## Background
Schools teach electronics and programming with loose circuits on a desk, and pupils lose interest once the lamp blinks. A maker of electronics teaching kits wants to sell them, by catalogue, a two-wheeled breadboard robot with a pan-tilt infrared eye. Pupils solder and build it, wire its processor themselves, and program it to follow a hand across a desk.

## Goals
- Follow a hand held up to 150 mm in front of the eye.
- Turn the eye at least 80° to each side, 25° down and 80° up, with a spare 20 g sensor fixed to it.
- Drive at 0.1 m/s or more on a flat desk, and steer on the spot.
- Sense a table edge in time to stop, forwards and backwards.
- Run for two hours on one charge.
- Give pupils at least 200 breadboard contacts on the 2.54 mm grid.

## Constraints
- 5,000 kits a year.
- At most 210 mm long, 130 mm wide and 150 mm high with the eye in any position, to fit the school's storage trays. At most 500 g with cells.
- Supply: rechargeable AA cells (IEC R6, 14.5 x 50.5 mm), 4.8 V in all, charged in the robot from a 9 V adaptor with a 3.5 x 1.3 mm plug.
- Processor: the 28-pin, 8-bit type that the schools teach, with rows 7.62 mm apart. It has 20 signal pins and runs at 16 MHz from 3.8 V upwards. Two pins stay free for programming and one drives a speaker.
- Robots get left driving against a wall. That must not overload the drives.
- A pupil's short circuit on the breadboard must do no harm.
- Dry classrooms, dusty desks, curious fingers.
- The maker has no assembly staff. Kits leave as loose parts, and pupils build them with a soldering iron, screwdrivers and pliers, without glue or a press.

**Design reasoning**

## What the desk and the pupils ask
I size everything for the full 500 g, or 4.9 N. Three cases matter:

- **Pushing a wall.** The tyres slip at last. With all the weight on the wheels and a friction of 1, that takes 4.9 N x 0.020 m / 2 = 0.049 N m a wheel.
- **Holding the eye level with the spare sensor.** I take 30 g of head at 37 mm and 20 g at 45 mm: 0.011 + 0.009 = 0.020 N m.
- **Running out of signal pins.** Programming takes 2, the speaker 1, four corner sensors 8 and the eye 5. That leaves 4 for four motors.

## Choices that set the layout

| Question | Chosen | Rejected, and why |
|---|---|---|
| Chassis | The main circuit board | A separate plate under a smaller board: one more piece, and the corner sensors then need leads |
| Wheel drive | Two continuous-rotation servos, one signal each | Gearmotors with a bridge driver: two signals a wheel make 22 pins of 20 |
| Servo size | Standard, 0.18 N m lasting | Micro, 0.027 N m lasting: overloaded at the 0.049 N m of a wall |
| Wheel | 40 mm | 30 mm: 94 mm/s at one turn a second, and 5 mm under the servos |
| Tail | Ball caster | Swivel wheel: it swings round on reversing and pushes the tail aside |
| Cells | Two holders of two, above and below the board | Four abreast: 58 mm, where 35 mm is free between servo lugs and caster |
| Finding the hand | Four pairs of receivers, compared | One distance sensor: it must scan to learn the direction |

## A circuit board that carries the robot
The main board is 146.5 x 83 x 1.6 mm and tapers to 60 mm at the tail. Between axle and caster it spans 88.5 mm. The weakest section, through the two rear lead slots, keeps about 50 mm of width. A central 4.9 N gives 4.9 x 88.5 / 4 = 108 N mm, and 108 / (50 x 1.6² / 6) = 5 MPa, which is little for FR4.

The four cells weigh 104 g and lie on average 68 mm behind the axle. The head, with its sensor, is 50 g at most 79 mm ahead of it, so the tail stays down.

## Drives hung on their sides
The servos lie bottom to bottom, 10 mm above the desk. Each hangs by its two upper lug holes on brass cross spacers, bored for an M3x20 screw from the board and tapped for the lug screw. Stall torque loads each lug by 0.54 / 0.048 = 11 N. Two nylon washers on each screw keep the board 1.6 mm off the servo cases, which leaves room for its solder tails.

The hub fits the servo's spline, and the tyre is stretched between its flanges without glue. The track is 104 mm.

## Getting the head over the breadboard
The pan servo stands in a notch in the board's front edge, on 8 mm tubes. With its lugs on the deck, the pan bracket would turn at 49.7 mm, below the breadboard's top at 51.7 mm. The tubes raise it to 57.7 mm, and the lowest screw ends under it pass 1.0 mm above the breadboard.

The tilt servo lies across the pan bracket in its own small bracket. Carried by that servo's shaft alone, the head's centre would lie 23 mm to one side of the horn's face. It therefore turns on two brass sleeves, 4.8 mm in 5 mm holes, one at each side. Their screws are done up tight, and the sleeves leave 0.4 mm of end play.

| Axis | Needed | Servo gives, lasting / stall |
|---|---|---|
| Each wheel | 0.049 N m, slipping | 0.18 / 0.54 N m |
| Tilt | 0.020 N m | 0.027 / 0.08 N m |
| Pan | 0.008 N m: 50 g at 40 mm, to 10.5 rad/s in 0.1 s | 0.027 / 0.08 N m |

## Pieces for 5,000 kits

| Piece | Material | Process | What it asks of the shape |
|---|---|---|---|
| Main board, eye board | FR4, 1.6 mm | Etched, drilled, routed | Rounded inner corners |
| Pan and tilt brackets | 5052-H32, 1 mm | Progressive die, painted | Plain U, 1 mm inside bends |
| Servo bracket | 5052-H32, 1.2 mm | Progressive die, painted | One strip, reliefs beside the bends |
| Hub | ABS | Injection moulded | 1° draft; two slides for the tyre's bed |
| Horn | PA6 | Injection moulded | Draft, parting at the disc's underside |
| Tyre | Natural rubber | Compression moulded | Parting at the crown |
| Cross spacer | Brass C360 | Sawn from flat bar, drilled, tapped | Constant section |
| Tube spacer | Brass C360 | Sawn from tube | Square ends |
| Horn and pivot sleeves | Brass C360 | Turned | Chamfered ends |

Servos, caster, breadboard, holders, speaker, standoffs, screws and electrical parts are bought.

## Power, and wires that must turn with the head
The cells feed servos and processor directly, through a 3 A resettable fuse and a slide switch that cuts every drive. Each breadboard supply socket has its own 0.5 A resettable fuse. The charging jack gives 0.17 A, so a full charge takes about 2.0 x 1.4 / 0.17 = 16 h.

The main board also joins the two holders in series. The upper one's minus lead and the lower one's plus lead are soldered into two holes 14 mm apart, with a 2 mm wide track between them. A splice in the leads would lie ahead of the fuse, where a slipped sleeve could let two cells short.

Seven wires leave the eye side by side through a gap in the tilt bracket's lower edge. They make one turn of slack behind the pan bracket, then arch to the breadboard. The drive and pan leads rise through a slot in the board and run under the breadboard.

## Building and repairing it
1. Solder the boards, and push a rubber sleeve over each emitter.
2. Screw the spacers to the drive servos, so that the lugs keep them square, then bolt them under the board. Fit the wheels.
3. Fit the lower holder, caster and upper holder, solder the two leads that join the holders into the board, plug in the servos, and screw the breadboard over the drive and pan leads. Push in the processor, its small parts and the jumpers.
4. Build the head on its servos, with the servo bracket's foot bolted last. Lower it into the notch and screw it up from below.
5. Fit the eye, the cells and the speaker.

One pair of cells comes out from above, the other from below. A wheel comes off with one screw.

## Check against the brief

| Target | Verdict |
|---|---|
| 210 x 130 x 150 mm | Met: about 189 x 117 x 134 mm, each at the eye's worst position and before the bumper below is added |
| 500 g | Met by estimate, 410 g; to be weighed |
| 0.1 m/s, turning on the spot | Met: π x 40 mm x 1 turn/s = 126 mm/s |
| Pan 80°, tilt 25° down and 80° up | Met: 90°, 30° and 90° |
| 20 g sensor | To be tested: its weight asks 0.020 of 0.027 N m, and the drag of seven wires comes on top |
| Hand at 150 mm | To be tested |
| Table edge | Missed on a slant. Met square, an edge gives 33 mm of warning forwards (0.26 s), only 11.5 mm backwards (0.09 s), still to be tested. But the front sensors lie 15 mm inside the wheels' line: at an edge within atan(15 / 33) = 24° of the heading, a wheel drops first. In reverse the same happens within atan(27 / 100) = 15°, as the rear sensors lie 27 mm inside. All four must move out to the wheels' line, on a board widened at both ends |
| Two hours | Met by estimate, at 0.7 A running: 2.0 Ah / 0.7 A = 2.9 h |
| 200 contacts | Met: 270 |
| AA cells, 4.8 V, 9 V plug | Met: 14.5 x 50.5 mm cells, 4 x 1.2 V = 4.8 V, 3.5 x 1.3 mm jack |
| Processor and its pins | Pins met, 2 + 1 + 8 + 5 + 4 = 20, with none spare; the 3.8 V is open, as told below |
| Left against a wall | Missed for the head. The wheels are safe, at 0.049 of 0.18 N m, but the eye stands ahead of the board and touches first. When it is turned or tilted, a push of 4.9 N only 6 mm off an axis gives 0.029 N m, over the head servos' lasting 0.027 N m. Before release, a fixed bumper on the main board must meet the wall first, even a slanting one and with the spare sensor fitted, and stay within the 210 mm. It has to be tried with the eye turned and tilted, and it may hide the desk from a lowered eye, or throw back its light as a hand does |
| Short on the breadboard | To be tested for the supply: the fuse trips at 1 A. It can't save an output pin, which bears 40 mA: a guard must be worked out, or the buyer asked whether a lost processor counts as harm |
| 5,000 a year | Not shown: the three bracket dies must first be priced against laser cutting and bending |
| Curious fingers | Open: a stalled wheel pulls 0.54 / 0.020 = 27 N beside a 4 mm gap at the board's edge, which needs a guard |
| Built with soldering iron, screwdrivers and pliers | To be tested: heat-shrink sleeves would also need hot air, so the eight on the emitters are black rubber and push on cold. Their 4.5 mm bore stretches by 0.5 / 4.5 = 11% over a 5 mm emitter, which is little for rubber, but a pupil has to try their fit and grip. The leads between the holders are soldered to the main board and need no sleeve |

The model below still lacks the bumper. The fuses stand only in its notes, without a piece or place yet.

I accept these weak spots, except the supply and the dust, which stay open:

- A pupil who adds a sensor must free a signal pin.
- With every drive jammed the supply falls to 4.8 - 2.96 x 0.3 = 3.9 V, just above the processor's 3.8 V. Tired cells will reset it. The same 2.96 A nearly fills the battery plug's 3 A rating. Before release the processor needs a step-up converter, and the cells a stronger plug.
- The pan servo's shaft is the only bearing under the head, so a hard push goes into it.
- The pan bracket sweeps over the breadboard's front two columns, which suit low parts only.
- The speaker lies on a cell, held by its leads.
- Nothing is sealed against dust. The caster and corner sensors must be run on dusty desks, and a way to clean them worked out.

design.py (build123d, millimetres) builds the pieces and their assembly, and ends with product, the parts list, where each made piece names the folder of its shop programs. Its other words: bodies: what moves as one, the first standing still; joins: how the copies of a body hold; joints: a tree, each at 0 in the pose drawn; holds_by: the pair that keeps a setting, or hand, or load; flexible: thin and springy; stops: copies that meet at the end of a range; rolls: how it runs on the floor; cables: drawn only; order: each copy with the way it comes from, and how far; show: about six seconds of the product at work; slack: loose by nature, but captive; along: threaded on before the wire is fixed; yearly: how many are made in a year; spec: the ratings, loads, sizes and flows of such a product; drives: what moves each axis; tools: tool points with their payload. Part 1 of 2:

FILE: design.py
"""Two-wheeled breadboard robot with a pan-tilt infrared eye. x runs forward from the main board's front edge, y to the robot's left."""
import math

from build123d import *


PAN_POSE, TILT_POSE = -40, 21
PAN_RANGE, TILT_RANGE = (-90, 90), (-30, 90)  # from straight ahead and level
SIDES = (-1, 1)  # right, left
PITCH, PIN, PIN_GRIP = 2.54, 0.64, 0.61  # 0.1 inch header grid, its square pin and the gap of a contact that grips it
M3, M3_CLEAR, NUT_H, WASHER_T, SPRING_WASHER_T = 3, 3.2, 2.4, 0.5, 0.8
NYLON_T = 0.8  # two keep the solder tails off the drive servos
STANDOFF_AF, STUD_L, SUNK_HEAD_D = 4.7, 6, 5.5
TAPPED_L = {6: 4, 8: 5, 10: 5}  # thread in a male-female standoff of each length
BREAD_POST, CASTER_POST, HOLDER_POST, EYE_POST = 10, 10, 8, 6

# Wheels
WHEEL_D, TYRE_W, TYRE_SHOULDER = 40, 13, 6.2
TYRE_STRETCH = 0.3  # a side
TREAD_AT, TREAD_W, TREAD_DEEP = (-3.6, -1.2, 1.2, 3.6), 0.6, 0.25
RIM_D, RIM_W, RIM_BED_D, RIM_BORE, RIM_LIP = 24, 11, 21.6, 18.6, 1
RIM_STEPS = ((21.6, 0.6), (20, 1.3))  # diameter and depth of the rings in the outer face
WHEEL_MID = 8.5  # from the end of the servo's spline
SPOKES, SPOKE_W, SPOKE_FROM, SPOKE_TO, WINDOW_R = 6, 3.7, 10, 12.3, 0.7
BOSS_D, BOSS_TOP, HUB_SOCKET, HUB_HOLE = 8.6, 13, 3.4, 2.8
SEAT_D, SEAT_Z = 6.6, 12.3  # the wheel screw's flange lies in a recess, and the screw enters the shaft by two diameters
DRAFT = 1

# Standard-size servo: lug holes 48 x 10, spline 5.8 with 25 teeth
SERVO_L, SERVO_W, SERVO_BELOW, SERVO_ABOVE, SERVO_SHAFT_X = 40, 20, 26.5, 9.6, 10  # heights from the lugs' underside
LUG_SPAN, LUG_W, LUG_T, LUG_HOLES, LUG_HOLE_D = 56, 18, 3, (48, 10), 4.2
SERVO_BOSS, SERVO_TIP, SERVO_SEAMS, SERVO_LEAD_Z = 11.8, 15.8, (-14.5, -3), -23.3
SERVO_SPLINE, SERVO_PILOT = (5.8, 25), 2
SPLINE_DEEP, SHAFT_INSIDE, PILOT_DEEP = 0.25, 5, 7
SPACER_W, SPACER_L, SPACER_FACE, SPACER_BACK, SPACER_MITRE = 6, 10, 6.3, 3.3, 30  # flat bar; its two ends from the bore

# Micro servo: lug holes 28 apart, spline 4.8 with 20 teeth; heights from its bottom
MICRO_L, MICRO_W, MICRO_H, MICRO_SHAFT_X = 22.8, 12, 22, 5.6
MICRO_LUG_Z, MICRO_LUG_T, MICRO_LUG_SPAN, MICRO_HOLES, MICRO_HOLE_D = 14.5, 2, 32.4, 28, 2
MICRO_BOSS, MICRO_TIP, MICRO_LEAD_Z = 26, 29.5, 1.3
MICRO_SPLINE, MICRO_PILOT = (4.8, 20), 1.6
TUBE_D, TUBE_BORE, TUBE_L = 4, 3, 8
HORN_D, HORN_T, HORN_HUB_D, HORN_SOCKET, HORN_HOLE, HORN_SCREW_R = 21.5, 1.5, 7.4, 3, 2.4, 8
HORN_BOSS_D = 4.2  # gives each bracket screw two diameters of thread

# Main board
BOARD_L, BOARD_W, BOARD_T, TAIL_W, TAPER_X, NOSE_R, TAIL_R = 146.5, 83, 1.6, 60, -75.5, 10, 6
NOTCH_DEEP, NOTCH_W, NOTCH_R = 14.8, 23.2, 0.8
AXLE_X, AXLE_Z, PAN_X = -41.5, WHEEL_D / 2, -8
BOARD_Z = AXLE_Z + LUG_HOLES[1] / 2 + SPACER_L / 2 + 2 * NYLON_T
DECK = BOARD_Z + BOARD_T
LUG_Y = 27.7  # the underside of the drive servos' lugs
SPACER_Y = LUG_Y - SPACER_FACE
SPACER_XS = [AXLE_X - SERVO_SHAFT_X + k * LUG_HOLES[0] / 2 for k in SIDES]
SPACERS = [(x, side * SPACER_Y) for side in SIDES for x in SPACER_XS]
LEAD_SLOT = (13, 3)
LEAD_SLOTS = [(SPACER_XS[1], 0), (SPACER_XS[0], -8.5), (SPACER_XS[0], 8.5)]
PAN_HOLES, PAN_HOLE_D = [(PAN_X, MICRO_SHAFT_X + k * MICRO_HOLES / 2) for k in SIDES], 2.8
BATTERY_HOLE = (-124, -29.6)
SERIES_HOLES, SERIES_HOLE_D = [(-110, -33.5), (-96, -34)], 1  # for the upper holder's minus and the lower holder's plus; a 2 mm track joins them
CORNER_EMITTERS = [(x, side * y) for side in SIDES for x, y in ((-4, 31.3), (-143, 18.4))]
CORNER_RECEIVERS = [(x, side * y) for side in SIDES for x, y in ((-8.3, 36.8), (-141.5, 25))]
CORNER_LAMPS = [(x, side * y) for side in SIDES for x, y in ((-14.8, 37.4), (-142, 13.4))]
POWER_LAMP, CHARGE_LAMP, SWITCH_AT = (-142, -8.9), (-142, 8.9), (-142.5, 0)
SWITCH_BODY, SWITCH_KNOB, SWITCH_THROW, SWITCH_PITCH = (6.6, 12.7, 6.4), (3.8, 3.8, 5), 2.4, 4.7  # C&K 1101 pattern, on three terminals
SWITCH_HOLES, SWITCH_HOLE_D, TAIL_L = [(SWITCH_AT[0], k * SWITCH_PITCH) for k in (1, 0, -1)], 1.85, 3  # on, common, charge
BATTERY_SOCKET, JACK_AT = (-117.3, -29.6), (-118.5, 29)
JACK_BODY, JACK_SLOT = (5.2, 11, 7), (2.2, 1)  # DC-002
JACK_LUGS = ((0, -4.9, 0), (0, 0, 0), (2.4, -2.5, 90))  # x, y and angle on the board of centre pin, sleeve and break contact
PORT_XS, PORT_Y, PORT_PAIR = (-60.5, -52.5, -44.5, -36.5), 36.7, 1.5  # female header behind, male header ahead; the two rear ports are in use
SENSOR_SOCKET, RAIL_LINK, POWER_SOCKET = (-84.3, 34.8), (-75, 36), (-68.5, 36)
SOCKET_H, HEADER_H, HEADER_PIN, PLUG_L, SLEEVE_D, SLEEVE_L, JUMPER_PIN = 8.5, 2.5, 6, 14, 1.9, 9, 5.5
LAMP_L, INDICATOR_L, FLANGE_T = 8.6, 5.2, 1

# Breadboard
BREAD_X, BREAD_L, BREAD_W, BREAD_H, BREAD_HOLES, BREAD_SINK = -60.5, 90, 52, 8.5, (73, 32), 3.5
COLUMNS, STRIP, FIRST_ROW, RAIL_ROW = 23, 5, 1.5, 7.5  # rows in pitches from the middle
RAIL_COLUMNS = [c for c in range(COLUMNS) if c % (STRIP + 1) != STRIP]
BREAD_POSTS = [(BREAD_X + k * BREAD_HOLES[0] / 2, side * BREAD_HOLES[1] / 2) for k in SIDES for side in SIDES]
BREAD_TOP = DECK + BREAD_POST + BREAD_H
CONTACT_T, CONTACT_H, CONTACT_SINK = 0.25, 5.5, 2.5  # the spring strips under the holes
CHIP_COLUMN, CHIP_PINS, PROGRAM_COLUMN = 1, 14, 17

# Holders for two AA cells (IEC R6)
HOLDER_L, HOLDER_W, HOLDER_H, HOLDER_END, HOLDER_SEAT, LEAD_GATE_X = 58, 31.5, 15, 1.25, 1.9, 1.5
CELL_D, CELL_L, CELL_X, CELL_Z, EYELET_T = 14.5, 50.5, 7.3, 8.35, 0.5
CONTACT_Y = HOLDER_L / 2 - HOLDER_END - EYELET_T
SPRING_FITTED, SPRING_PRESS = 2 * CONTACT_Y - CELL_L, 0.2  # 9 long when free; drawn a little into the cell that it presses
UPPER_HOLDER_X, LOWER_HOLDER_X = -122.5, BREAD_POSTS[0][0]
HOLDER_POSTS = [(UPPER_HOLDER_X, side * BREAD_HOLES[1] / 2) for side in SIDES]
SPEAKER_D, SPEAKER_H, SPEAKER_AT = 23, 3.5, (-108, 5, DECK + HOLDER_POST + CELL_Z + CELL_D / 2)

# Ball caster, 20 high under its ears
CASTER_X, CASTER_HOLES, CASTER_H, CASTER_EAR_T, CASTER_CUP_D, BALL_D = -130, 40, 20, 1.6, 26, 16
CASTER_POSTS = [(CASTER_X, side * CASTER_HOLES / 2) for side in SIDES]

# Head brackets; x points to a cheek's straight edge
SHEET, BEND_R, SLOT_W = 1, 1, M3_CLEAR
U_DEEP, U_HIGH, PIVOT_Z, CHEEK_TOP_X, CHEEK_R, U_CENTRE_HOLE = 30, 34, 29, -3.2, 4.5, 7
PAN_U_W, TILT_U_W, RIGHT_GAP = 49, 48, 1.1
JOURNAL_HOLE, JOURNAL_PLAY, END_PLAY, SLEEVE_CHAMFER = 5, 0.2, 0.4, 0.3  # the head tilts on two brass sleeves
PAN_PIVOTS, TILT_PIVOTS = (M3_CLEAR, JOURNAL_HOLE), (JOURNAL_HOLE, JOURNAL_HOLE)  # holes in the right and the left cheek
WIRE_GAP_W, WIRE_GAP_DEEP, WIRE_GAP_R = 21, 6, 1.5  # in the tilt bracket's lower edge: the eye's wires stay free even if the two brackets meet
RADIAL_SLOTS = [((7.3, 0), (12, 0)), ((0, 7.3), (0, 12))]  # slots and holes repeat at half a turn
PAN_U_SLOTS = RADIAL_SLOTS + [((11, 9.5), (11, 14.5)), ((11, -6.5), (11, -13.3)), ((4.2, 15.3), (7.9, 19)), ((-4.2, 15.3), (-7.9, 19)), ((0, 16.8), (0, 19)), ((6.4, -10.4), (4.2, -6.5))]
PAN_U_HOLES = [(6.3, 8.3), (8.7, -5.7)]
TILT_U_SLOTS = RADIAL_SLOTS + [((11, 6.4), (6.3, 4.3)), ((4.8, -12), (9.8, -12)), ((-1.5, 18.5), (2.5, 15.5))]
TILT_U_HOLES = [(7.4, 9.5), (9.3, -7)]
TILT_U_Y = TILT_U_W / 2 - PAN_U_W / 2 - RIGHT_GAP - SHEET  # staggered: outside on the right, inside on the left
TILT_HORN_Y = TILT_U_Y + TILT_U_W / 2 - SHEET
TILT_SERVO_Y = TILT_HORN_Y - HORN_T - MICRO_TIP
PAN_SERVO_Z = DECK + TUBE_L - MICRO_LUG_Z
PAN_Z = PAN_SERVO_Z + MICRO_TIP + HORN_T
JOURNAL_D = JOURNAL_HOLE - JOURNAL_PLAY
HORN_SLEEVE = (2.1, PAN_U_W / 2 + END_PLAY - TILT_HORN_Y)  # bore and length
PIVOT_SLEEVE = (3.1, RIGHT_GAP + SHEET + END_PLAY)
# Servo bracket; its foot's underside is z = 0, the web's inner face y = 0
CRADLE_T, CRADLE_R, CRADLE_CORNER, CASE_PLAY = 1.2, 1.2, 2, 0.3
CASE_Z, SEAT_Y, WEB_Y = PIVOT_Z - SHEET - MICRO_SHAFT_X, CASE_PLAY + MICRO_LUG_Z, TILT_SERVO_Y - CASE_PLAY  # the case's middle, the lugs' seat, and the web in the pan bracket
FOOT_W, FOOT_L, FOOT_NECK, FOOT_HOLES, FOOT_HOLE_Y = 22, 11.4, 3.8, 14, -7.2
WEB_W, WEB_WINDOW, DRIVER_HOLE = 14, (5, 11), 5.5
EAR_X, EAR_H, EAR_L, EAR_WINDOW, EAR_WINDOW_Y, EAR_RELIEF = MICRO_W / 2 + CASE_PLAY, 18, SEAT_Y - CRADLE_T - CRADLE_R, (4, 10), 5.5, 1.5
ARM_Y, FINGER_FROM, FINGER_TO, FINGER_TIP, FINGER_HOLE = 6, MICRO_L / 2 + 0.2, 17, -3, 2.7  # heights from the case's middle
FOOT_SCREWS = [(k * FOOT_HOLES / 2, WEB_Y + FOOT_HOLE_Y) for k in SIDES]

# Eye board, seen from the front
EYE_W, EYE_H, EYE_R, EYE_HOLES = 48, 30, 3, (38, 18.5)
EYE_POSTS = [(i * EYE_HOLES[0] / 2, j * EYE_HOLES[1] / 2) for i in SIDES for j in SIDES]
EYE_EMITTERS = [(x, 0) for x in (-11.1, -3.7, 3.7, 11.1)]
EYE_RECEIVERS = [*[(k * 4.6, j * 12) for j in (1, -1) for k in SIDES], *[(j * 19, k * 3.3) for j in SIDES for k in SIDES]]  # pairs: up, down, right, left
EYE_HEADER_Y, EYE_PINS, EYE_PIN_OUT = 5.8, 7, 3.8  # behind the board
WIRE_D, LEAD_D = 1.4, 1.2
WIRE_Z, WIRE_R, WIRE_DRIFT, SLACK_X, SLACK_R = 4.3, 4.5, 14, -15.5, 6.5  # the eye's wires over the pan bracket

LOW = (Align.CENTER, Align.CENTER, Align.MIN)
HIGH = (Align.CENTER, Align.CENTER, Align.MAX)
FLIP = Rot(0, 180, 0)


def spline_sketch(d, teeth):
    """A servo spline's V teeth."""
    with BuildSketch() as spline:
        Polygon(*[Vector(d / 2 - SPLINE_DEEP * (k % 2), 0).rotate(Axis.Z, k * 180 / teeth) for k in range(2 * teeth)], align=None)
    return spline.sketch


def half_turned(points):
    return [*points, *[(-x, -y) for x, y in points]]


def both_slots(slots):
    return [*slots, *[((-a[0], -a[1]), (-b[0], -b[1])) for a, b in slots]]


def clear_of_wire_gap(*points):
    return all(x + SLOT_W / 2 + SHEET < U_DEEP / 2 - WIRE_GAP_DEEP for x, _ in points)


# Slots, holes and the holes for standoffs in each floor
PAN_FLOOR = (both_slots(PAN_U_SLOTS), half_turned(PAN_U_HOLES), [])
TILT_FLOOR = ([ends for ends in both_slots(TILT_U_SLOTS) if clear_of_wire_gap(*ends)], [at for at in half_turned(TILT_U_HOLES) if clear_of_wire_gap(at)], [(y, x) for x, y in EYE_POSTS])


# ---------------------------------------------------------------- made pieces

def make_main_board():
    with BuildPart() as board:
        with BuildSketch() as plan:
            Polygon((0, -BOARD_W / 2), (0, BOARD_W / 2), (TAPER_X, BOARD_W / 2), (-BOARD_L, TAIL_W / 2), (-BOARD_L, -TAIL_W / 2), (TAPER_X, -BOARD_W / 2), align=None)
            fillet(plan.vertices().group_by(Axis.X)[-1], NOSE_R)
            fillet(plan.vertices().group_by(Axis.X)[0], TAIL_R)
            with Locations((0, MICRO_SHAFT_X)):
                RectangleRounded(2 * NOTCH_DEEP, NOTCH_W, NOTCH_R, mode=Mode.SUBTRACT)
            with Locations(*LEAD_SLOTS):
                SlotOverall(*LEAD_SLOT, rotation=90, mode=Mode.SUBTRACT)
            with Locations(JACK_AT):
                with Locations(*[Pos(x, y) * Rot(0, 0, angle) for x, y, angle in JACK_LUGS]):
                    SlotOverall(*JACK_SLOT, mode=Mode.SUBTRACT)
        extrude(amount=BOARD_T)
        with Locations(*SPACERS, *BREAD_POSTS, *HOLDER_POSTS, *CASTER_POSTS, BATTERY_HOLE):
            Hole(M3_CLEAR / 2)
        with Locations(*PAN_HOLES):
            Hole(PAN_HOLE_D / 2)
        with Locations(*SWITCH_HOLES):
            Hole(SWITCH_HOLE_D / 2)
        with Locations(*SERIES_HOLES):
            Hole(SERIES_HOLE_D / 2)
    return board.part


def make_eye_board():
    with BuildPart() as board:
        with BuildSketch():
            RectangleRounded(EYE_W, EYE_H, EYE_R)
        extrude(amount=BOARD_T)
        with Locations(*EYE_POSTS):
            Hole(M3_CLEAR / 2)
    return board.part


def cheek_sketch(pivot_d):
    """A U-bracket's cheek above its bend, with the pivot hole and the quarter-circle slot."""
    root = SHEET + BEND_R
    with BuildSketch() as cheek:
        Polygon((-U_DEEP / 2, root), (U_DEEP / 2, root), (U_DEEP / 2, U_HIGH), (CHEEK_TOP_X, U_HIGH), align=None)
        fillet(cheek.vertices().group_by(Axis.Y)[-1], CHEEK_R)
        with Locations((0, PIVOT_Z)):
            Circle(pivot_d / 2, mode=Mode.SUBTRACT)
        with BuildLine(mode=Mode.PRIVATE) as arc:
            CenterArc((0, PIVOT_Z), HORN_SCREW_R, -90, 90)
        SlotArc(arc.edge(), SLOT_W, mode=Mode.SUBTRACT)
    return cheek.sketch


def floor_openings(slots, holes, posts):
    """The pattern of slots and holes in a U-bracket's floor."""
    with BuildSketch() as openings:
        Circle(U_CENTRE_HOLE / 2)
        for a, b in slots:
            SlotCenterPoint((Vector(a) + Vector(b)) / 2, b, SLOT_W)
        with Locations(*holes):
            Circle(SLOT_W / 2)
        for post in posts:
            with Locations(post):
                Circle(M3_CLEAR / 2)
    return openings.sketch


def u_bracket(width, pivots, floor, wire_gap=False):
    (right, left), openings, root = map(cheek_sketch, pivots), floor_openings(*floor), SHEET + BEND_R
    with BuildPart() as bracket:
        with BuildSketch(Plane.YZ):
            with Locations((0, 2 * root)):
                RectangleRounded(width, 4 * root, root - 1e-9)
                RectangleRounded(width - 2 * SHEET, 4 * root - 2 * SHEET, BEND_R, mode=Mode.SUBTRACT)
            Rectangle(width, 2 * root, mode=Mode.INTERSECT)
        extrude(amount=U_DEEP / 2, both=True)
        extrude(Plane.XZ.offset(-width / 2) * left, amount=SHEET, dir=(0, -1, 0))
        extrude(Plane.XZ.offset(width / 2) * right, amount=SHEET, dir=(0, 1, 0))
        extrude(openings, amount=SHEET, dir=(0, 0, 1), mode=Mode.SUBTRACT)
        if wire_gap:
            with Locations((U_DEEP / 2, 0)):
                Box(2 * WIRE_GAP_DEEP, WIRE_GAP_W, SHEET, align=LOW, mode=Mode.SUBTRACT)
            fillet(bracket.edges(Select.LAST).filter_by(Axis.Z), WIRE_GAP_R)
    return bracket.part


def make_pan_bracket():
    return u_bracket(PAN_U_W, PAN_PIVOTS, PAN_FLOOR)


def make_tilt_bracket():
    return u_bracket(TILT_U_W, TILT_PIVOTS, TILT_FLOOR, wire_gap=True)


def foot_sketch():
    """The servo bracket's foot beyond its bend."""
    with BuildSketch() as foot:
        with Locations((0, -FOOT_NECK)):
            RectangleRounded(FOOT_W, FOOT_L - FOOT_NECK, CRADLE_CORNER, align=(Align.CENTER, Align.MAX))
        with Locations((0, -CRADLE_T - CRADLE_R)):
            Rectangle(WEB_W, FOOT_NECK, align=(Align.CENTER, Align.MAX))
        fillet([v for v in foot.vertices() if abs(abs(v.X) - WEB_W / 2) + abs(v.Y + FOOT_NECK) < 1e-6], CRADLE_R)
        with Locations(*[(k * FOOT_HOLES / 2, FOOT_HOLE_Y) for k in SIDES]):
            Circle(M3_CLEAR / 2, mode=Mode.SUBTRACT)
    return foot.sketch


def web_sketch():
    """The servo bracket's web between its three bends. The lower lug's screw and its driver pass through the hole."""
    root = CRADLE_T + CRADLE_R
    with BuildSketch() as web:
        with Locations((0, root)):
            Rectangle(WEB_W, CASE_Z - EAR_H / 2 - EAR_RELIEF - root, align=(Align.CENTER, Align.MIN))
            Rectangle(2 * (EAR_X - CRADLE_R), CASE_Z + EAR_H / 2 - root, align=(Align.CENTER, Align.MIN))
        with Locations((0, CASE_Z - MICRO_HOLES / 2)):
            Circle(DRIVER_HOLE / 2, mode=Mode.SUBTRACT)
        with Locations((0, CASE_Z)):
            RectangleRounded(*WEB_WINDOW, CRADLE_R, mode=Mode.SUBTRACT)
    return web.sketch


def servo_ear():
    """A windowed ear with its two bends, and the finger that seats one of the servo's lugs. z = 0 is the case's middle."""
    bend_x = EAR_X - CRADLE_R
    with BuildPart() as ear:
        with BuildSketch(Plane.YZ.offset(bend_x)):
            Rectangle(CRADLE_T, EAR_H, align=(Align.MAX, Align.CENTER))
        revolve(axis=Axis((bend_x, CRADLE_R, 0), (0, 0, 1)), revolution_arc=90)
        with BuildSketch(Plane.YZ.offset(EAR_X)) as plate:
            Polygon((CRADLE_R, -EAR_H / 2), (EAR_L, -EAR_H / 2), (EAR_L, FINGER_TO), (ARM_Y, FINGER_TO), (ARM_Y, EAR_H / 2), (CRADLE_R, EAR_H / 2), align=None)
            fillet([v for v in plate.vertices() if abs(v.X - ARM_Y) < 1e-6 or (v.X > ARM_Y and v.Y < 0)], CRADLE_CORNER)
            with Locations((EAR_WINDOW_Y, 0)):
                RectangleRounded(*EAR_WINDOW, CRADLE_R, mode=Mode.SUBTRACT)
        extrude(amount=CRADLE_T, dir=(1, 0, 0))
        with BuildSketch(Plane.XZ.offset(-EAR_L)):
            with Locations((EAR_X, FINGER_FROM)):
                Rectangle(CRADLE_T, FINGER_TO - FINGER_FROM, align=Align.MIN)
        revolve(axis=Axis((bend_x, EAR_L, 0), (0, 0, 1)), revolution_arc=90)
        with BuildSketch(Plane.XZ.offset(-SEAT_Y)) as finger:
            with Locations((FINGER_TIP, FINGER_FROM)):
                Rectangle(bend_x - FINGER_TIP, FINGER_TO - FINGER_FROM, align=Align.MIN)
            fillet(finger.vertices().group_by(Axis.X)[0], CRADLE_CORNER)
            with Locations((0, MICRO_HOLES / 2)):
                Circle(FINGER_HOLE / 2, mode=Mode.SUBTRACT)
        extrude(amount=CRADLE_T, dir=(0, -1, 0))
    return ear.part


def make_servo_bracket():
    """Cradles the tilt servo, which is screwed by its upper lug to the front ear and by its lower lug to the rear one."""
    foot, web, ear, root = foot_sketch(), web_sketch(), servo_ear(), CRADLE_T + CRADLE_R
    with BuildPart() as bracket:
        extrude(foot, amount=CRADLE_T, dir=(0, 0, 1))
        with BuildSketch(Plane.XZ.offset(root)):
            Rectangle(WEB_W, CRADLE_T, align=(Align.CENTER, Align.MIN))
        revolve(axis=Axis((0, -root, root), (1, 0, 0)), revolution_arc=90)
        extrude(Plane.XZ * web, amount=CRADLE_T, dir=(0, -1, 0))
        with Locations(Pos(0, 0, CASE_Z), Pos(0, 0, CASE_Z) * FLIP):
            add(ear)
    return bracket.part


def journal_sleeve(bore, length):
    with BuildPart() as sleeve:
        Cylinder(JOURNAL_D / 2, length, align=LOW)
        chamfer(sleeve.edges().filter_by(GeomType.CIRCLE), SLEEVE_CHAMFER)
        Hole(bore / 2)
    return sleeve.part


def make_horn_sleeve():
    """Left journal: the screw clamps it and the horn on the tilt servo's shaft; it centres the tilt bracket and runs in the pan bracket."""
    return journal_sleeve(*HORN_SLEEVE)


def make_pivot_sleeve():
    """Right journal: screw and lock nut clamp it to the pan bracket, and the tilt bracket runs on it."""
    return journal_sleeve(*PIVOT_SLEEVE)


def make_hub():
    """Six-spoked wheel hub. z = 0 is the floor of the splined socket; the two flanges keep the tyre."""
    lean, spline = math.tan(math.radians(DRAFT)), spline_sketch(*SERVO_SPLINE)
    inner, outer, bore = WHEEL_MID - RIM_W / 2, WHEEL_MID + RIM_W / 2, RIM_BORE / 2
    (step_1, deep_1), (step_2, deep_2) = RIM_STEPS
    with BuildPart() as hub:
        with BuildSketch(Plane.XZ):
            Polygon((bore + lean * (SPOKE_FROM - inner), inner), (RIM_D / 2, inner), (RIM_D / 2, inner + RIM_LIP), (RIM_BED_D / 2, inner + 2 * RIM_LIP),
                    (RIM_BED_D / 2, outer - 2 * RIM_LIP), (RIM_D / 2, outer - RIM_LIP), (RIM_D / 2, outer), (step_1 / 2, outer), (step_1 / 2, outer - deep_1),
                    (step_2 / 2, outer - deep_1), (step_2 / 2, outer - deep_2), (bore + lean * (outer - deep_2 - SPOKE_FROM), outer - deep_2), (bore, SPOKE_FROM), align=None)
            Polygon((0, -HUB_SOCKET), (BOSS_D / 2 - lean * (SPOKE_FROM + HUB_SOCKET), -HUB_SOCKET), (BOSS_D / 2, SPOKE_FROM), (BOSS_D / 2 - 0.1, BOSS_TOP - 0.4), (BOSS_D / 2 - 0.5, BOSS_TOP), (0, BOSS_TOP), align=None)
        revolve(axis=Axis.Z)
        with Locations((0, 0, SPOKE_FROM)):
            Cylinder(step_2 / 2, SPOKE_TO - SPOKE_FROM, align=LOW)
        with BuildSketch(Plane.XY.offset(SPOKE_FROM)) as windows:
            Circle(bore - 0.2)
            with PolarLocations(0, SPOKES // 2, angular_range=180):
                Rectangle(RIM_D, SPOKE_W, mode=Mode.SUBTRACT)
            fillet(windows.vertices(), WINDOW_R)
        extrude(amount=SPOKE_TO - SPOKE_FROM, dir=(0, 0, 1), taper=-2 * DRAFT, mode=Mode.SUBTRACT)
        Cone(HUB_HOLE / 2, HUB_HOLE / 2 + lean * BOSS_TOP, BOSS_TOP, align=LOW, mode=Mode.SUBTRACT)
        with Locations((0, 0, SEAT_Z)):
            Cone(SEAT_D / 2, SEAT_D / 2 + 0.1, BOSS_TOP - SEAT_Z, align=LOW, mode=Mode.SUBTRACT)
        extrude(spline, amount=HUB_SOCKET, dir=(0, 0, -1), mode=Mode.SUBTRACT)  # standard servo spline
        with Locations((0, 0, -HUB_SOCKET)):
            Cone(SERVO_SPLINE[0] / 2 + 0.15, SERVO_SPLINE[0] / 2 - 0.35, 0.5, align=LOW, mode=Mode.SUBTRACT)
    return hub.part


def make_tyre():
    """Round-shouldered tyre with four tread lines, stretched into the rim's bed."""
    bed, crown = RIM_BED_D / 2 - TYRE_STRETCH, WHEEL_D / 2
    with BuildPart() as tyre:
        with BuildSketch(Plane.XZ) as section:
            with Locations((RIM_D / 2, 0)):
                Rectangle(crown - RIM_D / 2, TYRE_W, align=(Align.MIN, Align.CENTER))
            fillet(section.vertices().group_by(Axis.X)[-1], TYRE_SHOULDER)
            fillet(section.vertices().group_by(Axis.X)[0], RIM_LIP)
            Polygon((bed, 2 * RIM_LIP - RIM_W / 2), (RIM_D / 2, RIM_LIP - RIM_W / 2), (RIM_D / 2, RIM_W / 2 - RIM_LIP), (bed, RIM_W / 2 - 2 * RIM_LIP), align=None)
            for z in TREAD_AT:
                past = abs(z) - (TYRE_W / 2 - TYRE_SHOULDER)
                with Locations((crown - TYRE_SHOULDER + math.sqrt(TYRE_SHOULDER ** 2 - past ** 2) + TREAD_W / 2 - TREAD_DEEP, z)):
                    Circle(TREAD_W / 2, mode=Mode.SUBTRACT)
        revolve(axis=Axis.Z)
    return tyre.part


def make_horn():
    """Round four-hole horn for the micro servo spline. z = 0 is the floor of its socket."""
    spline = spline_sketch(*MICRO_SPLINE)
    with BuildPart() as horn:
        with BuildSketch():
            Circle(HORN_D / 2)
        extrude(amount=HORN_T, taper=2 * DRAFT)
        with BuildSketch():
            Circle(HORN_HUB_D / 2)
            with PolarLocations(HORN_SCREW_R, 4):
                Circle(HORN_BOSS_D / 2)
        extrude(amount=-HORN_SOCKET, taper=DRAFT)
        fillet(horn.edges().filter_by_position(Axis.Z, 0, 0).sort_by(SortBy.RADIUS)[:-1], 0.4)
        Hole(HORN_HOLE / 2)
        with PolarLocations(HORN_SCREW_R, 4):
            Hole(MICRO_PILOT / 2)
        extrude(spline, amount=HORN_SOCKET, dir=(0, 0, -1), mode=Mode.SUBTRACT)
        with Locations((0, 0, -HORN_SOCKET)):
            Cone(MICRO_SPLINE[0] / 2 + 0.15, MICRO_SPLINE[0] / 2 - 0.35, 0.5, align=LOW, mode=Mode.SUBTRACT)
    return horn.part


def make_cross_spacer():
    """Hangs a drive servo under the board: bored for the M3x20 screw, and tapped M3 in the flat end that seats the lug. The mitre clears a breadboard standoff's screw."""
    half = SPACER_W / 2
    slant = half * math.tan(math.radians(SPACER_MITRE))
    with BuildPart() as spacer:
        with BuildSketch():
            Polygon((SPACER_FACE, -half), (SPACER_FACE, half), (slant - SPACER_BACK, half), (-slant - SPACER_BACK, -half), align=None)
        extrude(amount=SPACER_L / 2, both=True)
        Hole(M3_CLEAR / 2)
        with Locations(Plane.YZ):
            Cylinder(M3 / 2, SPACER_FACE, align=LOW, mode=Mode.SUBTRACT)
    return spacer.part


def make_tube_spacer():
    with BuildPart() as tube:
        Cylinder(TUBE_D / 2, TUBE_L, align=LOW)
        Hole(TUBE_BORE / 2)
    return tube.part


# ---------------------------------------------------------------- bought units

def make_drive_servo():
    """Case of a standard servo converted to turn endlessly. The shaft is the z axis; z = 0 is the lugs' underside."""
    with BuildPart() as case:
        with Locations((-SERVO_SHAFT_X, 0, -SERVO_BELOW)):
            Box(SERVO_L, SERVO_W, SERVO_BELOW + SERVO_ABOVE, align=LOW)
        fillet(case.edges().filter_by(Axis.Z), 1)
        chamfer(case.edges().group_by(Axis.Z)[-1], 0.6)
        for z in SERVO_SEAMS:
            with BuildSketch(Plane.XY.offset(z)):
                with Locations((-SERVO_SHAFT_X, 0)):
                    Rectangle(SERVO_L + 1, SERVO_W + 1)
                    RectangleRounded(SERVO_L - 0.5, SERVO_W - 0.5, 0.75, mode=Mode.SUBTRACT)
            extrude(amount=0.3, mode=Mode.SUBTRACT)
        with BuildSketch():
            with Locations((-SERVO_SHAFT_X, 0)):
                RectangleRounded(LUG_SPAN, LUG_W, 2)
                with GridLocations(*LUG_HOLES, 2, 2):
                    Circle(LUG_HOLE_D / 2, mode=Mode.SUBTRACT)
        extrude(amount=LUG_T)
        with BuildSketch(Plane.XZ):  # the lugs' gussets
            with Locations((-SERVO_SHAFT_X, LUG_T)):
                Trapezoid(LUG_SPAN - 4, 2.5, 20, align=(Align.CENTER, Align.MIN))
        extrude(amount=0.8, both=True)
        with Locations((0, 0, SERVO_ABOVE)):
            Cylinder(6.5, 1.4, align=LOW)
            Cylinder(5, SERVO_BOSS - SERVO_ABOVE, align=LOW)
        with Locations((SERVO_L / 2 - SERVO_SHAFT_X, 0, SERVO_LEAD_Z)):  # lead grommet
            Box(1.6, 6, 4.4)
        with Locations((-SERVO_SHAFT_X, 0, SERVO_ABOVE), (-SERVO_SHAFT_X, 0, -SERVO_BELOW)):  # the four case screws, sunk in the corners
            with GridLocations(SERVO_L - 4.4, SERVO_W - 4.4, 2, 2):
                Cylinder(1.3, 0.8, mode=Mode.SUBTRACT)
                Box(1.7, 0.45, 2, mode=Mode.SUBTRACT)
                Box(0.45, 1.7, 2, mode=Mode.SUBTRACT)
        with Locations((0, 0, SERVO_BOSS)):
            Cylinder(SERVO_SPLINE[0] / 2 + 0.05, SHAFT_INSIDE, align=HIGH, mode=Mode.SUBTRACT)
    return case.part


def output_shaft(spline, boss, tip, pilot):
    teeth = spline_sketch(*spline)
    with BuildPart() as shaft:
        with Locations((0, 0, boss)):
            Cylinder(spline[0] / 2, SHAFT_INSIDE - 0.05, align=HIGH)
        extrude(Pos(0, 0, boss) * teeth, amount=tip - boss, dir=(0, 0, 1))
        with Locations((0, 0, tip)):
            Cylinder(pilot / 2, PILOT_DEEP, align=HIGH, mode=Mode.SUBTRACT)
    return shaft.part


def make_drive_shaft():
    return output_shaft(SERVO_SPLINE, SERVO_BOSS, SERVO_TIP, SERVO_PILOT)


def make_micro_servo():
    """Case of a micro servo. The shaft is the z axis, z = 0 its bottom, and the case reaches along +x."""
    with BuildPart() as case:
        with Locations((MICRO_SHAFT_X, 0)):
            Box(MICRO_L, MICRO_W, MICRO_H, align=LOW)
        fillet(case.edges().filter_by(Axis.X).group_by(Axis.Z)[0], 1)
        for z in (4, MICRO_LUG_Z - 1):  # seams of the three-piece case
            with BuildSketch(Plane.XY.offset(z)):
                with Locations((MICRO_SHAFT_X, 0)):
                    Rectangle(MICRO_L + 1, MICRO_W + 1)
                    Rectangle(MICRO_L - 0.4, MICRO_W - 0.4, mode=Mode.SUBTRACT)
            extrude(amount=0.25, mode=Mode.SUBTRACT)
        with BuildSketch(Plane.XY.offset(MICRO_LUG_Z)):
            with Locations((MICRO_SHAFT_X, 0)):
                RectangleRounded(MICRO_LUG_SPAN, MICRO_W, 0.6)
                with GridLocations(MICRO_HOLES, 0, 2, 1):
                    Circle(MICRO_HOLE_D / 2, mode=Mode.SUBTRACT)
        extrude(amount=MICRO_LUG_T)
        with Locations((0, 0, MICRO_H)):
            Cylinder(5.7, MICRO_BOSS - MICRO_H, align=LOW)
            with Locations((6, 0)):
                Cylinder(2.6, MICRO_BOSS - MICRO_H - 0.8, align=LOW)
        with Locations((0, 0, MICRO_BOSS)):
            Cylinder(MICRO_SPLINE[0] / 2 + 0.05, SHAFT_INSIDE, align=HIGH, mode=Mode.SUBTRACT)
    return case.part


def make_micro_shaft():
    return output_shaft(MICRO_SPLINE, MICRO_BOSS, MICRO_TIP, MICRO_PILOT)


def make_caster_cup():
    with BuildPart() as cup:
        with BuildSketch(Plane.XY.offset(CASTER_H)):
            ear, middle = CASTER_HOLES / 2, CASTER_CUP_D / 2 + 1.5
            Polygon((0, -ear - 7), (middle + 3, 0), (0, ear + 7), (-middle - 3, 0), align=None)
            fillet(vertices().filter_by(lambda v: abs(v.Y) > 1), 4)
            fillet(vertices().filter_by(lambda v: abs(v.Y) < 1e-6), 12)
            with GridLocations(0, CASTER_HOLES, 1, 2):
                Circle(M3_CLEAR / 2, mode=Mode.SUBTRACT)
        extrude(amount=CASTER_EAR_T)
        with BuildSketch(Plane.XZ) as section:
            Polygon((0, 3.5), (8.5, 3.5), (CASTER_CUP_D / 2, 8), (CASTER_CUP_D / 2, CASTER_H), (0, CASTER_H), align=None)
            fillet(section.vertices().filter_by(lambda v: abs(v.Y - 8) < 1e-6), 5)
        revolve(axis=Axis.Z)
        with Locations((0, 0, BALL_D / 2)):
            Sphere(BALL_D / 2 + 0.05, mode=Mode.SUBTRACT)
    return cup.part


def make_caster_ball():
    with BuildPart() as ball:
        Sphere(BALL_D / 2)
    return ball.part


def tie_point(column, row):
    """A breadboard hole about the breadboard's middle; row in pitches, negative on the right."""
    return ((column - (COLUMNS - 1) / 2) * PITCH, row * PITCH)


STRIPS = [tie_point(c, side * (FIRST_ROW + (STRIP - 1) / 2)) for side in SIDES for c in range(COLUMNS)]
RAILS = [(0, side * RAIL_ROW * PITCH) for side in SIDES]


def contact_strip(holes):
    """A breadboard's folded spring strip, which grips every pin in its row of holes."""
    with BuildPart() as strip:
        with Locations((0, 0, -CONTACT_SINK)):
            Box(holes * PITCH - 1, PIN + 2 * CONTACT_T, CONTACT_H, align=HIGH)
            Box(holes * PITCH, PIN_GRIP, CONTACT_H - CONTACT_T, align=HIGH, mode=Mode.SUBTRACT)
    return strip.part


def make_breadboard():
    """270 tie points: two strips of five in each column, and a rail on each side. z = 0 is its top."""
    points = [tie_point(c, side * (FIRST_ROW + k)) for c in range(COLUMNS) for side in SIDES for k in range(STRIP)]
    points += [tie_point(c, side * RAIL_ROW) for c in RAIL_COLUMNS for side in SIDES]
    with BuildPart() as board:
        Box(BREAD_L, BREAD_W, BREAD_H, align=HIGH)
        with Locations((0, 2.2 - BREAD_W / 2, 0), (0, BREAD_W / 2 - 2.2, 5 - BREAD_H)):  # the hooks that join one board to the next
            Box(BREAD_L, 1.6, 5, align=HIGH, mode=Mode.SUBTRACT)
        with Locations((0, -BREAD_W / 2, 0), (0, BREAD_W / 2, 1.5 - BREAD_H)):
            Box(BREAD_L, 4, 1.5, align=HIGH, mode=Mode.SUBTRACT)
        Box((COLUMNS + 2) * PITCH, 2.6, 2, align=HIGH, mode=Mode.SUBTRACT)
        with GridLocations(*BREAD_HOLES, 2, 2):
            CounterBoreHole(M3_CLEAR / 2, 3.1, BREAD_SINK)
        with Locations(*points):
            Box(PIN_GRIP, PIN_GRIP, CONTACT_SINK, align=HIGH, mode=Mode.SUBTRACT)
        with Locations(*points):
            Box(1.2, 1.2, 1, align=HIGH, mode=Mode.SUBTRACT)
        with Locations((0, 0, -CONTACT_SINK)):
            with Locations(*STRIPS):
                Box(PIN + 2 * CONTACT_T, STRIP * PITCH - 1, CONTACT_H, align=HIGH, mode=Mode.SUBTRACT)
            with Locations(*RAILS):
                Box(COLUMNS * PITCH - 1, PIN + 2 * CONTACT_T, CONTACT_H, align=HIGH, mode=Mode.SUBTRACT)
    return board.part


def make_holder():
    """Shell of a two-cell holder; the cells lie along y, and the leads leave at -y."""
    room, lip = HOLDER_L - 2 * HOLDER_END, CELL_X + CELL_D / 2 - 0.7
    with BuildPart() as shell:
        with BuildSketch(Plane.XZ) as end:
            Rectangle(HOLDER_W, HOLDER_H, align=(Align.CENTER, Align.MIN))
            fillet(end.vertices().group_by(Axis.Y)[-1], 4)
            fillet(end.vertices().group_by(Axis.Y)[0], 1.5)
        extrude(amount=HOLDER_L / 2, both=True)
        with BuildSketch(Plane.XZ):
            with Locations(*[(k * CELL_X, CELL_Z) for k in SIDES]):
                Circle(CELL_D / 2 + 0.05)
            with Locations((0, 4.5)):
                Rectangle(2 * CELL_X, HOLDER_H, align=(Align.CENTER, Align.MIN))
            with Locations((0, CELL_Z)):
                Rectangle(2 * lip, HOLDER_H, align=(Align.CENTER, Align.MIN))
        extrude(amount=room / 2, both=True, mode=Mode.SUBTRACT)
        with BuildSketch(Plane.YZ):  # finger gap, and the slits that let the lips spring
            with Locations((0, 7)):
                RectangleRounded(20, HOLDER_H, 1, align=(Align.CENTER, Align.MIN))
                with GridLocations(room - 2, 0, 2, 1):
                    Rectangle(2, HOLDER_H, align=(Align.CENTER, Align.MIN))
        extrude(amount=HOLDER_W, both=True, mode=Mode.SUBTRACT)
        with Locations(*[(0, y, HOLDER_SEAT) for _, y in HOLDER_POSTS]):
            Cylinder(3.5, HOLDER_H, align=LOW, mode=Mode.SUBTRACT)
            CounterSinkHole(M3_CLEAR / 2, SUNK_HEAD_D / 2 + 0.3, counter_sink_angle=90)
        for side in SIDES:
            with Locations(*[Plane.XZ.offset(side * HOLDER_L / 2) * Pos(k * CELL_X, CELL_Z) for k in SIDES]):
                Cylinder(4, 0.8, mode=Mode.SUBTRACT)
                Cylinder(1.3, 4 * HOLDER_END, mode=Mode.SUBTRACT)
        with Locations(*[(k * LEAD_GATE_X, -HOLDER_L / 2, 0) for k in SIDES]):  # the two gates where the leads leave
            Box(2, 2, 4, align=LOW, mode=Mode.SUBTRACT)
    return shell.part


def make_holder_eyelet():
    """Rivets a contact to the holder's end wall; z = 0 is the wall's inner face."""
    with BuildPart() as eyelet:
        Cylinder(4, EYELET_T, align=LOW)
        Cylinder(1.3, HOLDER_END, align=HIGH)
        with Locations((0, 0, 0.4 - HOLDER_END)):
            Cylinder(2.7, 0.5, align=HIGH)
            with PolarLocations(2.3, 6):  # the rolled end splits into petals
                Box(1.6, 0.4, 0.5, align=HIGH, mode=Mode.SUBTRACT)
        Hole(0.8)
    return eyelet.part


def make_holder_link():
    """The strip that joins the two cells in series, between the far eyelets."""
    with BuildPart() as link:
        with BuildSketch():
            Rectangle(2 * CELL_X, 3)
            with GridLocations(2 * CELL_X, 0, 2, 1):
                Circle(4, mode=Mode.SUBTRACT)
        extrude(amount=0.3)
    return link.part


def make_holder_spring():
    """Conical minus spring, as the cell presses it together."""
    wire_d, steps, closed, base_r, tip_r = 0.7, 44, 8, 3.6, 2  # steps of 30 degrees; both ends lie flat
    rise = lambda k: min(1, max(0, (k - closed) / (steps - 2 * closed)))
    with BuildPart() as spring:
        with BuildLine():
            coil = Spline(*[Vector(base_r + (tip_r - base_r) * k / steps, 0, wire_d / 2 + (SPRING_FITTED + SPRING_PRESS - wire_d) * rise(k)).rotate(Axis.Z, 30 * k) for k in range(steps + 1)])
        with BuildSketch(Plane(coil @ 0, z_dir=coil % 0)):
            Circle(wire_d / 2)
        sweep(is_frenet=True)
    return spring.part


def make_cell():  # the user fits the cells
    with BuildPart() as cell:
        Cylinder(CELL_D / 2, CELL_L - 1.2, align=LOW)
        fillet(cell.edges().filter_by(GeomType.CIRCLE), 0.5)
        Cylinder(2.75, CELL_L, align=LOW)
    return cell.part


def make_speaker_frame():
    with BuildPart() as frame:
        Cylinder(SPEAKER_D / 2, SPEAKER_H, align=LOW)
        fillet(frame.edges().filter_by(GeomType.CIRCLE), 0.5)
        with Locations((0, 0, SPEAKER_H)):
            Cylinder(SPEAKER_D / 2 - 1.3, 0.8, align=HIGH, mode=Mode.SUBTRACT)
            Cylinder(7.5, SPEAKER_H - 1, align=HIGH, mode=Mode.SUBTRACT)
        with BuildSketch(Plane.XZ):  # the diaphragm's corrugations
            with Locations(*[(r, SPEAKER_H - 0.8) for r in (8.3, 9.3)]):
                RegularPolygon(0.35, 4)
        revolve(axis=Axis.Z, mode=Mode.SUBTRACT)
    return frame.part


def make_speaker_disc():
    with BuildPart() as disc:
        with Locations((0, 0, 1)):
            Cylinder(7.5, 1.4, align=LOW)
        with Locations((0, 0, 2.4)):
            Cone(4.2, 3.4, 0.6, align=LOW)
        with Locations((0, 0, 3)):  # inside the voice coil
            Cone(2.4, 2.8, 0.3, align=HIGH, mode=Mode.SUBTRACT)
    return disc.part


# ---------------------------------------------------------------- electrical parts

def lamp(d, length):
    """A domed leaded lamp or phototransistor, seated on the board."""
    with BuildPart() as body:
        Cylinder(d / 2 + 0.4, FLANGE_T, align=LOW)
        with BuildSketch(Plane.XZ) as section:
            Rectangle(d / 2, length, align=Align.MIN)
            fillet(section.vertices().group_by(Axis.Y)[-1].sort_by(Axis.X)[-1], d / 2 - 0.05)
        revolve(axis=Axis.Z)
    return body.part


def shade(start, length):
    """Rubber sleeve, as stretched over an emitter, that keeps its light from the receivers beside it."""
    with BuildPart() as sleeve:
        with Locations((0, 0, start)):
            Cylinder(3, length, align=LOW)
        Hole(2.5)
    return sleeve.part


def pin_row(poles):
    return GridLocations(PITCH, 0, poles, 1)


def socket(poles, height=SOCKET_H):
    """A female 2.54 header, open at the top."""
    with BuildPart() as body:
        Box(poles * PITCH, PITCH, height, align=LOW)
        with Locations((0, 0, height)):
            with pin_row(poles):
                Box(PIN_GRIP, PIN_GRIP, JUMPER_PIN + 1, align=HIGH, mode=Mode.SUBTRACT)
                Box(1.2, 1.2, 1, align=HIGH, mode=Mode.SUBTRACT)
    return body.part


def header(poles):
    """A male 2.54 header."""
    with BuildPart() as body:
        Box(poles * PITCH, PITCH, HEADER_H, align=LOW)
        with pin_row(poles):
            Box(PIN, PIN, HEADER_H + HEADER_PIN, align=LOW)
    return body.part


def plug(poles, length):
    """A female 2.54 housing, open at z = 0."""
    with BuildPart() as body:
        Box(poles * PITCH - 0.06, PITCH - 0.06, length, align=LOW)
        if poles == 3:  # a servo plug's two bevels key it, and its crimps' latches show in three windows
            chamfer(body.edges().filter_by(Axis.Z).group_by(Axis.Y)[0], 0.6)
            with Locations((0, PITCH / 2, HEADER_PIN + 2)):
                with pin_row(poles):
                    Box(1.5, 0.9, 2.5, mode=Mode.SUBTRACT)
        with pin_row(poles):
            Box(PIN_GRIP, PIN_GRIP, HEADER_PIN + 0.5, align=LOW, mode=Mode.SUBTRACT)
    return body.part


def make_eye_header():
    """Seven-pin angled header; its pins point to -y."""
    with BuildPart() as body:
        Box(EYE_PINS * PITCH, PITCH, HEADER_H, align=LOW)
        with pin_row(EYE_PINS):
            Box(PIN, PIN, EYE_PIN_OUT + PIN / 2, align=LOW)
            with Locations((0, 0, EYE_PIN_OUT)):
                Box(PIN, PITCH / 2 + HEADER_PIN, PIN, align=(Align.CENTER, Align.MAX, Align.CENTER))
    return body.part


def make_jumper_end():
    with BuildPart() as end:
        Cylinder(SLEEVE_D / 2, SLEEVE_L - 2, align=LOW)
        with Locations((0, 0, SLEEVE_L - 2)):
            Cone(SLEEVE_D / 2, WIRE_D / 2 + 0.1, 2, align=LOW)
        Box(PIN, PIN, JUMPER_PIN, align=HIGH)
    return end.part


def make_program_header():
    with BuildPart() as body:
        with pin_row(4):
            Box(PITCH, PITCH, HEADER_H, align=LOW)
            Box(PIN_GRIP, PIN_GRIP, HEADER_H, align=LOW, mode=Mode.SUBTRACT)
    return body.part


def make_program_pin():
    with BuildPart() as pin:
        with Locations((0, 0, -JUMPER_PIN)):
            Box(PIN, PIN, JUMPER_PIN + HEADER_H + HEADER_PIN, align=LOW)
    return pin.part


def make_processor():
    """DIP-28, 7.62 between its rows; pin 1 is at +x, +y."""
    with BuildPart() as chip:
        Box(CHIP_PINS * PITCH - 0.5, 6.6, 3.8, align=LOW)
        chamfer(chip.edges().group_by(Axis.Z)[-1], 0.4)
        with Locations((CHIP_PINS * PITCH / 2, 0, 3.8)):
            Cylinder(1.2, 1.2, mode=Mode.SUBTRACT)
        with Locations((0, 0, 2.2)):
            with pin_row(CHIP_PINS):
                Box(1.4, 2 * FIRST_ROW * PITCH + PIN, 0.4, align=HIGH)
            with GridLocations(PITCH, 2 * FIRST_ROW * PITCH, CHIP_PINS, 2):
                Box(PIN, PIN, 6, align=HIGH)
    return chip.part


def legs(span, up):
    with BuildPart() as pair:
        with Locations((-span / 2, 0, -4), (span / 2, 0, -4)):
            Box(PIN, PIN, 4 + up, align=LOW)
    return pair.part


def make_ceramic_capacitor():
    pair = legs(PITCH, 2.5)
    with BuildPart() as body:
        with Locations((0, 0, 2)):
            Box(4, 2.2, 3.5, align=LOW)
        fillet(body.edges(), 1)
        add(pair)
    return body.part


def make_resonator():
    """Three legs, with both load capacitors inside. The outer legs stand in the two oscillator strips, and the middle one is bent over to the ground strip."""
    with BuildPart() as body:
        with Locations((0, 0, 2.5)):
            Box(3, 5.8, 4.5, align=LOW)
        fillet(body.edges(), 1)
        for column, row in ((-0.5, -1), (1.5, 0), (0.5, 1)):
            with Locations((0, row * (PITCH - PIN / 2), 1.5)):
                Box(PIN, PIN, 2.5, align=LOW)
            with Locations((column * PITCH / 2, row * PITCH, 1.5)):
                Box(abs(column) * PITCH + PIN, PIN, PIN, align=LOW)
            with Locations((column * PITCH, row * PITCH, 1.5)):
                Box(PIN, PIN, JUMPER_PIN, align=HIGH)
    return body.part


def make_reset_resistor():
    pair = legs(6 * PITCH, 1.8)
    with BuildPart() as body:
        with Locations(Plane.YZ * Pos(0, 1.5)):
            Cylinder(1.15, 6.3)
            Cylinder(0.28, 6 * PITCH)
        add(pair)
    return body.part


def make_speaker_capacitor():
    """10 uF, standing tall on its unclipped legs, which spread to two pitches."""
    pair = legs(2 * PITCH, 3)
    with BuildPart() as body:
        with Locations((0, 0, 8)):
            Cylinder(2.4, 10, align=LOW)
        fillet(body.edges().filter_by(GeomType.CIRCLE), 0.5)
        with Locations((0, 0, 18)):  # the can shows inside its sleeve
            Cylinder(1.6, 0.2, align=HIGH, mode=Mode.SUBTRACT)
        with BuildSketch(Plane.XZ):
            for k in SIDES:
                SlotCenterPoint((k * (PITCH + 1) / 2, 5.6), (k, 8.4), 0.5)
        extrude(amount=0.25, both=True)
        add(pair)
    return body.part


def make_battery_socket():
    """JST XH, two poles at 2.5."""
    with BuildPart() as body:
        Box(7.4, 5.8, 7, align=LOW)
        with Locations((0, 0, 2)):
            Box(5.9, 4.2, 5, align=LOW, mode=Mode.SUBTRACT)
            with Locations((0, -2.5, 1.5)):
                with GridLocations(3.8, 0, 2, 1):
                    Box(1, 1, 3.5, align=LOW, mode=Mode.SUBTRACT)
    return body.part


def make_battery_plug():
    with BuildPart() as body:
        Box(5.94, 4.24, 7.7, align=LOW)
        with Locations((0, 0, 7.7)):
            Box(7.3, 4.2, 1, align=HIGH)
    return body.part

def make_charge_jack():  # DC-002, for a 3.5 x 1.3 plug from +y; it hangs upside down by three flat lugs
    wide, long, high = JACK_BODY
    with BuildPart() as body:
        Box(wide, long, high - 0.4, align=LOW)
        fillet(body.edges().filter_by(Axis.Y).group_by(Axis.Z)[-1], 2.5)
        with Locations((0, long / 2, 0)):
            Box(wide, 2.5, high, align=(Align.CENTER, Align.MAX, Align.MIN))
        with Locations(Plane.XZ.offset(-long / 2) * Pos(0, 4)):
            Cylinder(1.9, 9, align=LOW, mode=Mode.SUBTRACT)
        with Locations(Plane.XZ.offset(1 - long / 2) * Pos(0, 4)):
            Cylinder(0.65, 9, align=LOW)
        with Locations(*[Pos(-x, y) * Rot(0, 0, angle) for x, y, angle in JACK_LUGS]):
            Box(1.6, 0.3, TAIL_L, align=HIGH)
    return body.part


def make_switch_case():  # upright slide switch, inside the board's outline, so that no wall touches its knob
    side = SWITCH_KNOB[0] + 0.1
    with BuildPart() as case:
        Box(*SWITCH_BODY, align=LOW)
        with GridLocations(0, SWITCH_PITCH, 1, 3):
            Box(1.3, 0.8, TAIL_L, align=HIGH)
        with Locations((0, 0, SWITCH_BODY[2])):
            Box(side, side + SWITCH_THROW, 1, align=HIGH, mode=Mode.SUBTRACT)
        with Locations((0, 0, SWITCH_BODY[2] - 0.5)):
            Box(5.1, 8.1 + SWITCH_THROW, 2.1, align=HIGH, mode=Mode.SUBTRACT)
    return case.part


def make_switch_knob():
    with BuildPart() as knob:
        with Locations((0, 0, SWITCH_BODY[2] - 0.55)):
            Box(5, 8, 2, align=HIGH)
            Box(*SWITCH_KNOB[:2], SWITCH_KNOB[2] + 0.55, align=LOW)
        with Locations((0, 0, SWITCH_BODY[2] + SWITCH_KNOB[2])):  # ribs for the finger
            with GridLocations(0, 1, 1, 3):
                Box(SWITCH_KNOB[0], 0.4, 0.3, align=HIGH, mode=Mode.SUBTRACT)
    return knob.part


# ---------------------------------------------------------------- fasteners

def cross_recess(size, top):
    with BuildPart() as recess:
        with Locations((0, 0, top)):
            Box(size, size / 4.5, size / 2.4, align=HIGH)
            Box(size / 4.5, size, size / 2.4, align=HIGH)
            Cone(size / 5, size / 2, size / 2.4, align=HIGH, mode=Mode.INTERSECT)
    return recess.part


def pan_screw(d, length, head_d, head_h, flange_d=0, pointed=False):
    recess = cross_recess(0.55 * head_d, head_h)
    with BuildPart() as screw:
        Cylinder(head_d / 2, head_h, align=LOW)
        fillet(screw.edges().group_by(Axis.Z)[-1], head_h / 2)
        if flange_d:
            Cylinder(flange_d / 2, 0.4, align=LOW)
        point = 0.8 * d if pointed else 0.12 * d
        Cylinder(d / 2, length - point, align=HIGH)
        with Locations((0, 0, -length)):
            Cone(0.1 * d if pointed else d / 2 - point, d / 2, point, align=LOW)
        add(recess, mode=Mode.SUBTRACT)
    return screw.part


def m3_screw(length):
    return pan_screw(M3, length, 5.6, 2.4)


def countersunk_screw(length):
    """ISO 7046 M3."""
    recess = cross_recess(3, 0)
    with BuildPart() as screw:
        Cylinder(SUNK_HEAD_D / 2, 0.3, align=HIGH)
        with Locations((0, 0, -0.3)):
            Cone(M3 / 2, SUNK_HEAD_D / 2, (SUNK_HEAD_D - M3) / 2, align=HIGH)
        Cylinder(M3 / 2, length, align=HIGH)
        add(recess, mode=Mode.SUBTRACT)
    return screw.part


def nut(insert=0):
    with BuildPart() as body:
        with BuildSketch():
            RegularPolygon(2.75, 6, major_radius=False)
        extrude(amount=NUT_H)
        if insert:
            with Locations((0, 0, NUT_H)):
                Cone(2.6, 2.2, insert, align=LOW)
        Hole(M3 / 2)
    return body.part


def washer(d, thick, split_ring=False):
    with BuildPart() as body:
        Cylinder(d / 2, thick, align=LOW)
        Hole(M3_CLEAR / 2)
        if split_ring:
            Box(d, 0.4, thick, align=(Align.MIN, Align.CENTER, Align.MIN), mode=Mode.SUBTRACT)
    return body.part


def standoff(length, stud=True):
    """Hexagon M3 standoff on z = 0, with a stud below or tapped right through."""
    with BuildPart() as body:
        with BuildSketch():
            RegularPolygon(STANDOFF_AF / 2, 6, major_radius=False)
        extrude(amount=length)
        with Locations((0, 0, length)):
            Cylinder(M3 / 2, TAPPED_L[length] if stud else length, align=HIGH, mode=Mode.SUBTRACT)
        if stud:
            Cylinder(M3 / 2, STUD_L, align=HIGH)
    return body.part


def thread(male, d, pitch, z0, z1):
    return {"male": male, "d": d, "pitch": pitch, "from": [0, 0, z0], "to": [0, 0, z1]}


def standoff_entry(length):
    return {"bought": f"hex standoff M3 x {length}, male-female, tapped {TAPPED_L[length]} deep", "finish": "brass", "material": "brass C360",
            "threads": [thread(False, M3, 0.5, length, length - TAPPED_L[length]), thread(True, M3, 0.5, 0, -STUD_L)]}


def countersunk_entry(length):
    return {"bought": f"countersunk cross-recessed screw ISO 7046, M3 x {length}", "finish": "nickel", "material": "steel", "threads": [thread(True, M3, 0.5, -1.65, -length)]}


def tapping_entry(d, length):
    return {"bought": f"flanged tapping screw {d} x {length}", "finish": "nickel", "material": "steel", "threads": [thread(True, d, -round(0.4 * d, 1), 0, -length)]}


# ---------------------------------------------------------------- places

PAN = Pos(PAN_X, 0, PAN_Z) * Rot(0, 0, PAN_POSE)  # the pan bracket's underside
HEAD = PAN * Pos(0, 0, PIVOT_Z) * Rot(0, -TILT_POSE, 0)  # on the tilt axis; x is the line of sight
TILT_U = HEAD * Plane((PIVOT_Z, TILT_U_Y, 0), x_dir=(0, 0, -1), z_dir=(-1, 0, 0)).location
EYE = HEAD * Plane((PIVOT_Z + EYE_POST, TILT_U_Y, 0), x_dir=(0, 1, 0), z_dir=(1, 0, 0)).location
EYE_HEADER = EYE * Pos(0, EYE_HEADER_Y) * FLIP
EYE_PLUGS = [EYE_HEADER * Pos((k - (EYE_PINS - 1) / 2) * PITCH, -PITCH / 2, EYE_PIN_OUT) * Rot(90, 0, 0) for k in range(EYE_PINS)]
DRIVES = [Plane((AXLE_X, side * LUG_Y, AXLE_Z), x_dir=(1, 0, 0), z_dir=(0, side, 0)).location for side in SIDES]
WHEELS = [drive * Pos(0, 0, SERVO_TIP) for drive in DRIVES]
LUG_Z = AXLE_Z + LUG_HOLES[1] / 2
CROSS_SPACERS = [Plane((x, side * SPACER_Y, LUG_Z), x_dir=(0, side, 0), z_dir=(0, 0, -side * k)).location for side in SIDES for k, x in zip(SIDES, SPACER_XS)]  # 42 between them, for a case of 40 to 41
# A lug screw enters its spacer by 3.7 and stops 1.1 short of the M3x20.
LUG_SCREWS = [Plane((x, math.copysign(LUG_Y + LUG_T, y), LUG_Z), x_dir=(1, 0, 0), z_dir=(0, y, 0)).location for x, y in SPACERS]
PAN_SERVO = Pos(PAN_X, 0, PAN_SERVO_Z) * Rot(0, 0, 90)
TILT_SERVO = PAN * Plane((0, TILT_SERVO_Y, PIVOT_Z), x_dir=(0, 0, -1), z_dir=(0, 1, 0)).location
TILT_SHAFT = HEAD * Plane((0, TILT_SERVO_Y, 0), x_dir=(0, 0, -1), z_dir=(0, 1, 0)).location
PIVOT = PAN * Plane((0, -PAN_U_W / 2, PIVOT_Z), x_dir=(1, 0, 0), z_dir=(0, -1, 0)).location  # the pan bracket's right face
JOURNAL = TILT_SHAFT * Pos(0, 0, MICRO_TIP + HORN_T)  # the tilt horn's face
FINGERS = [TILT_SERVO * Pos(MICRO_SHAFT_X + k * MICRO_HOLES / 2, 0, MICRO_LUG_Z - CRADLE_T) * FLIP for k in SIDES]
HOLDERS = [Pos(UPPER_HOLDER_X, 0, DECK + HOLDER_POST), Pos(LOWER_HOLDER_X, 0, BOARD_Z) * FLIP]
BREAD = Pos(BREAD_X, 0, BREAD_TOP)
QUARTER = Rot(0, 0, 90)
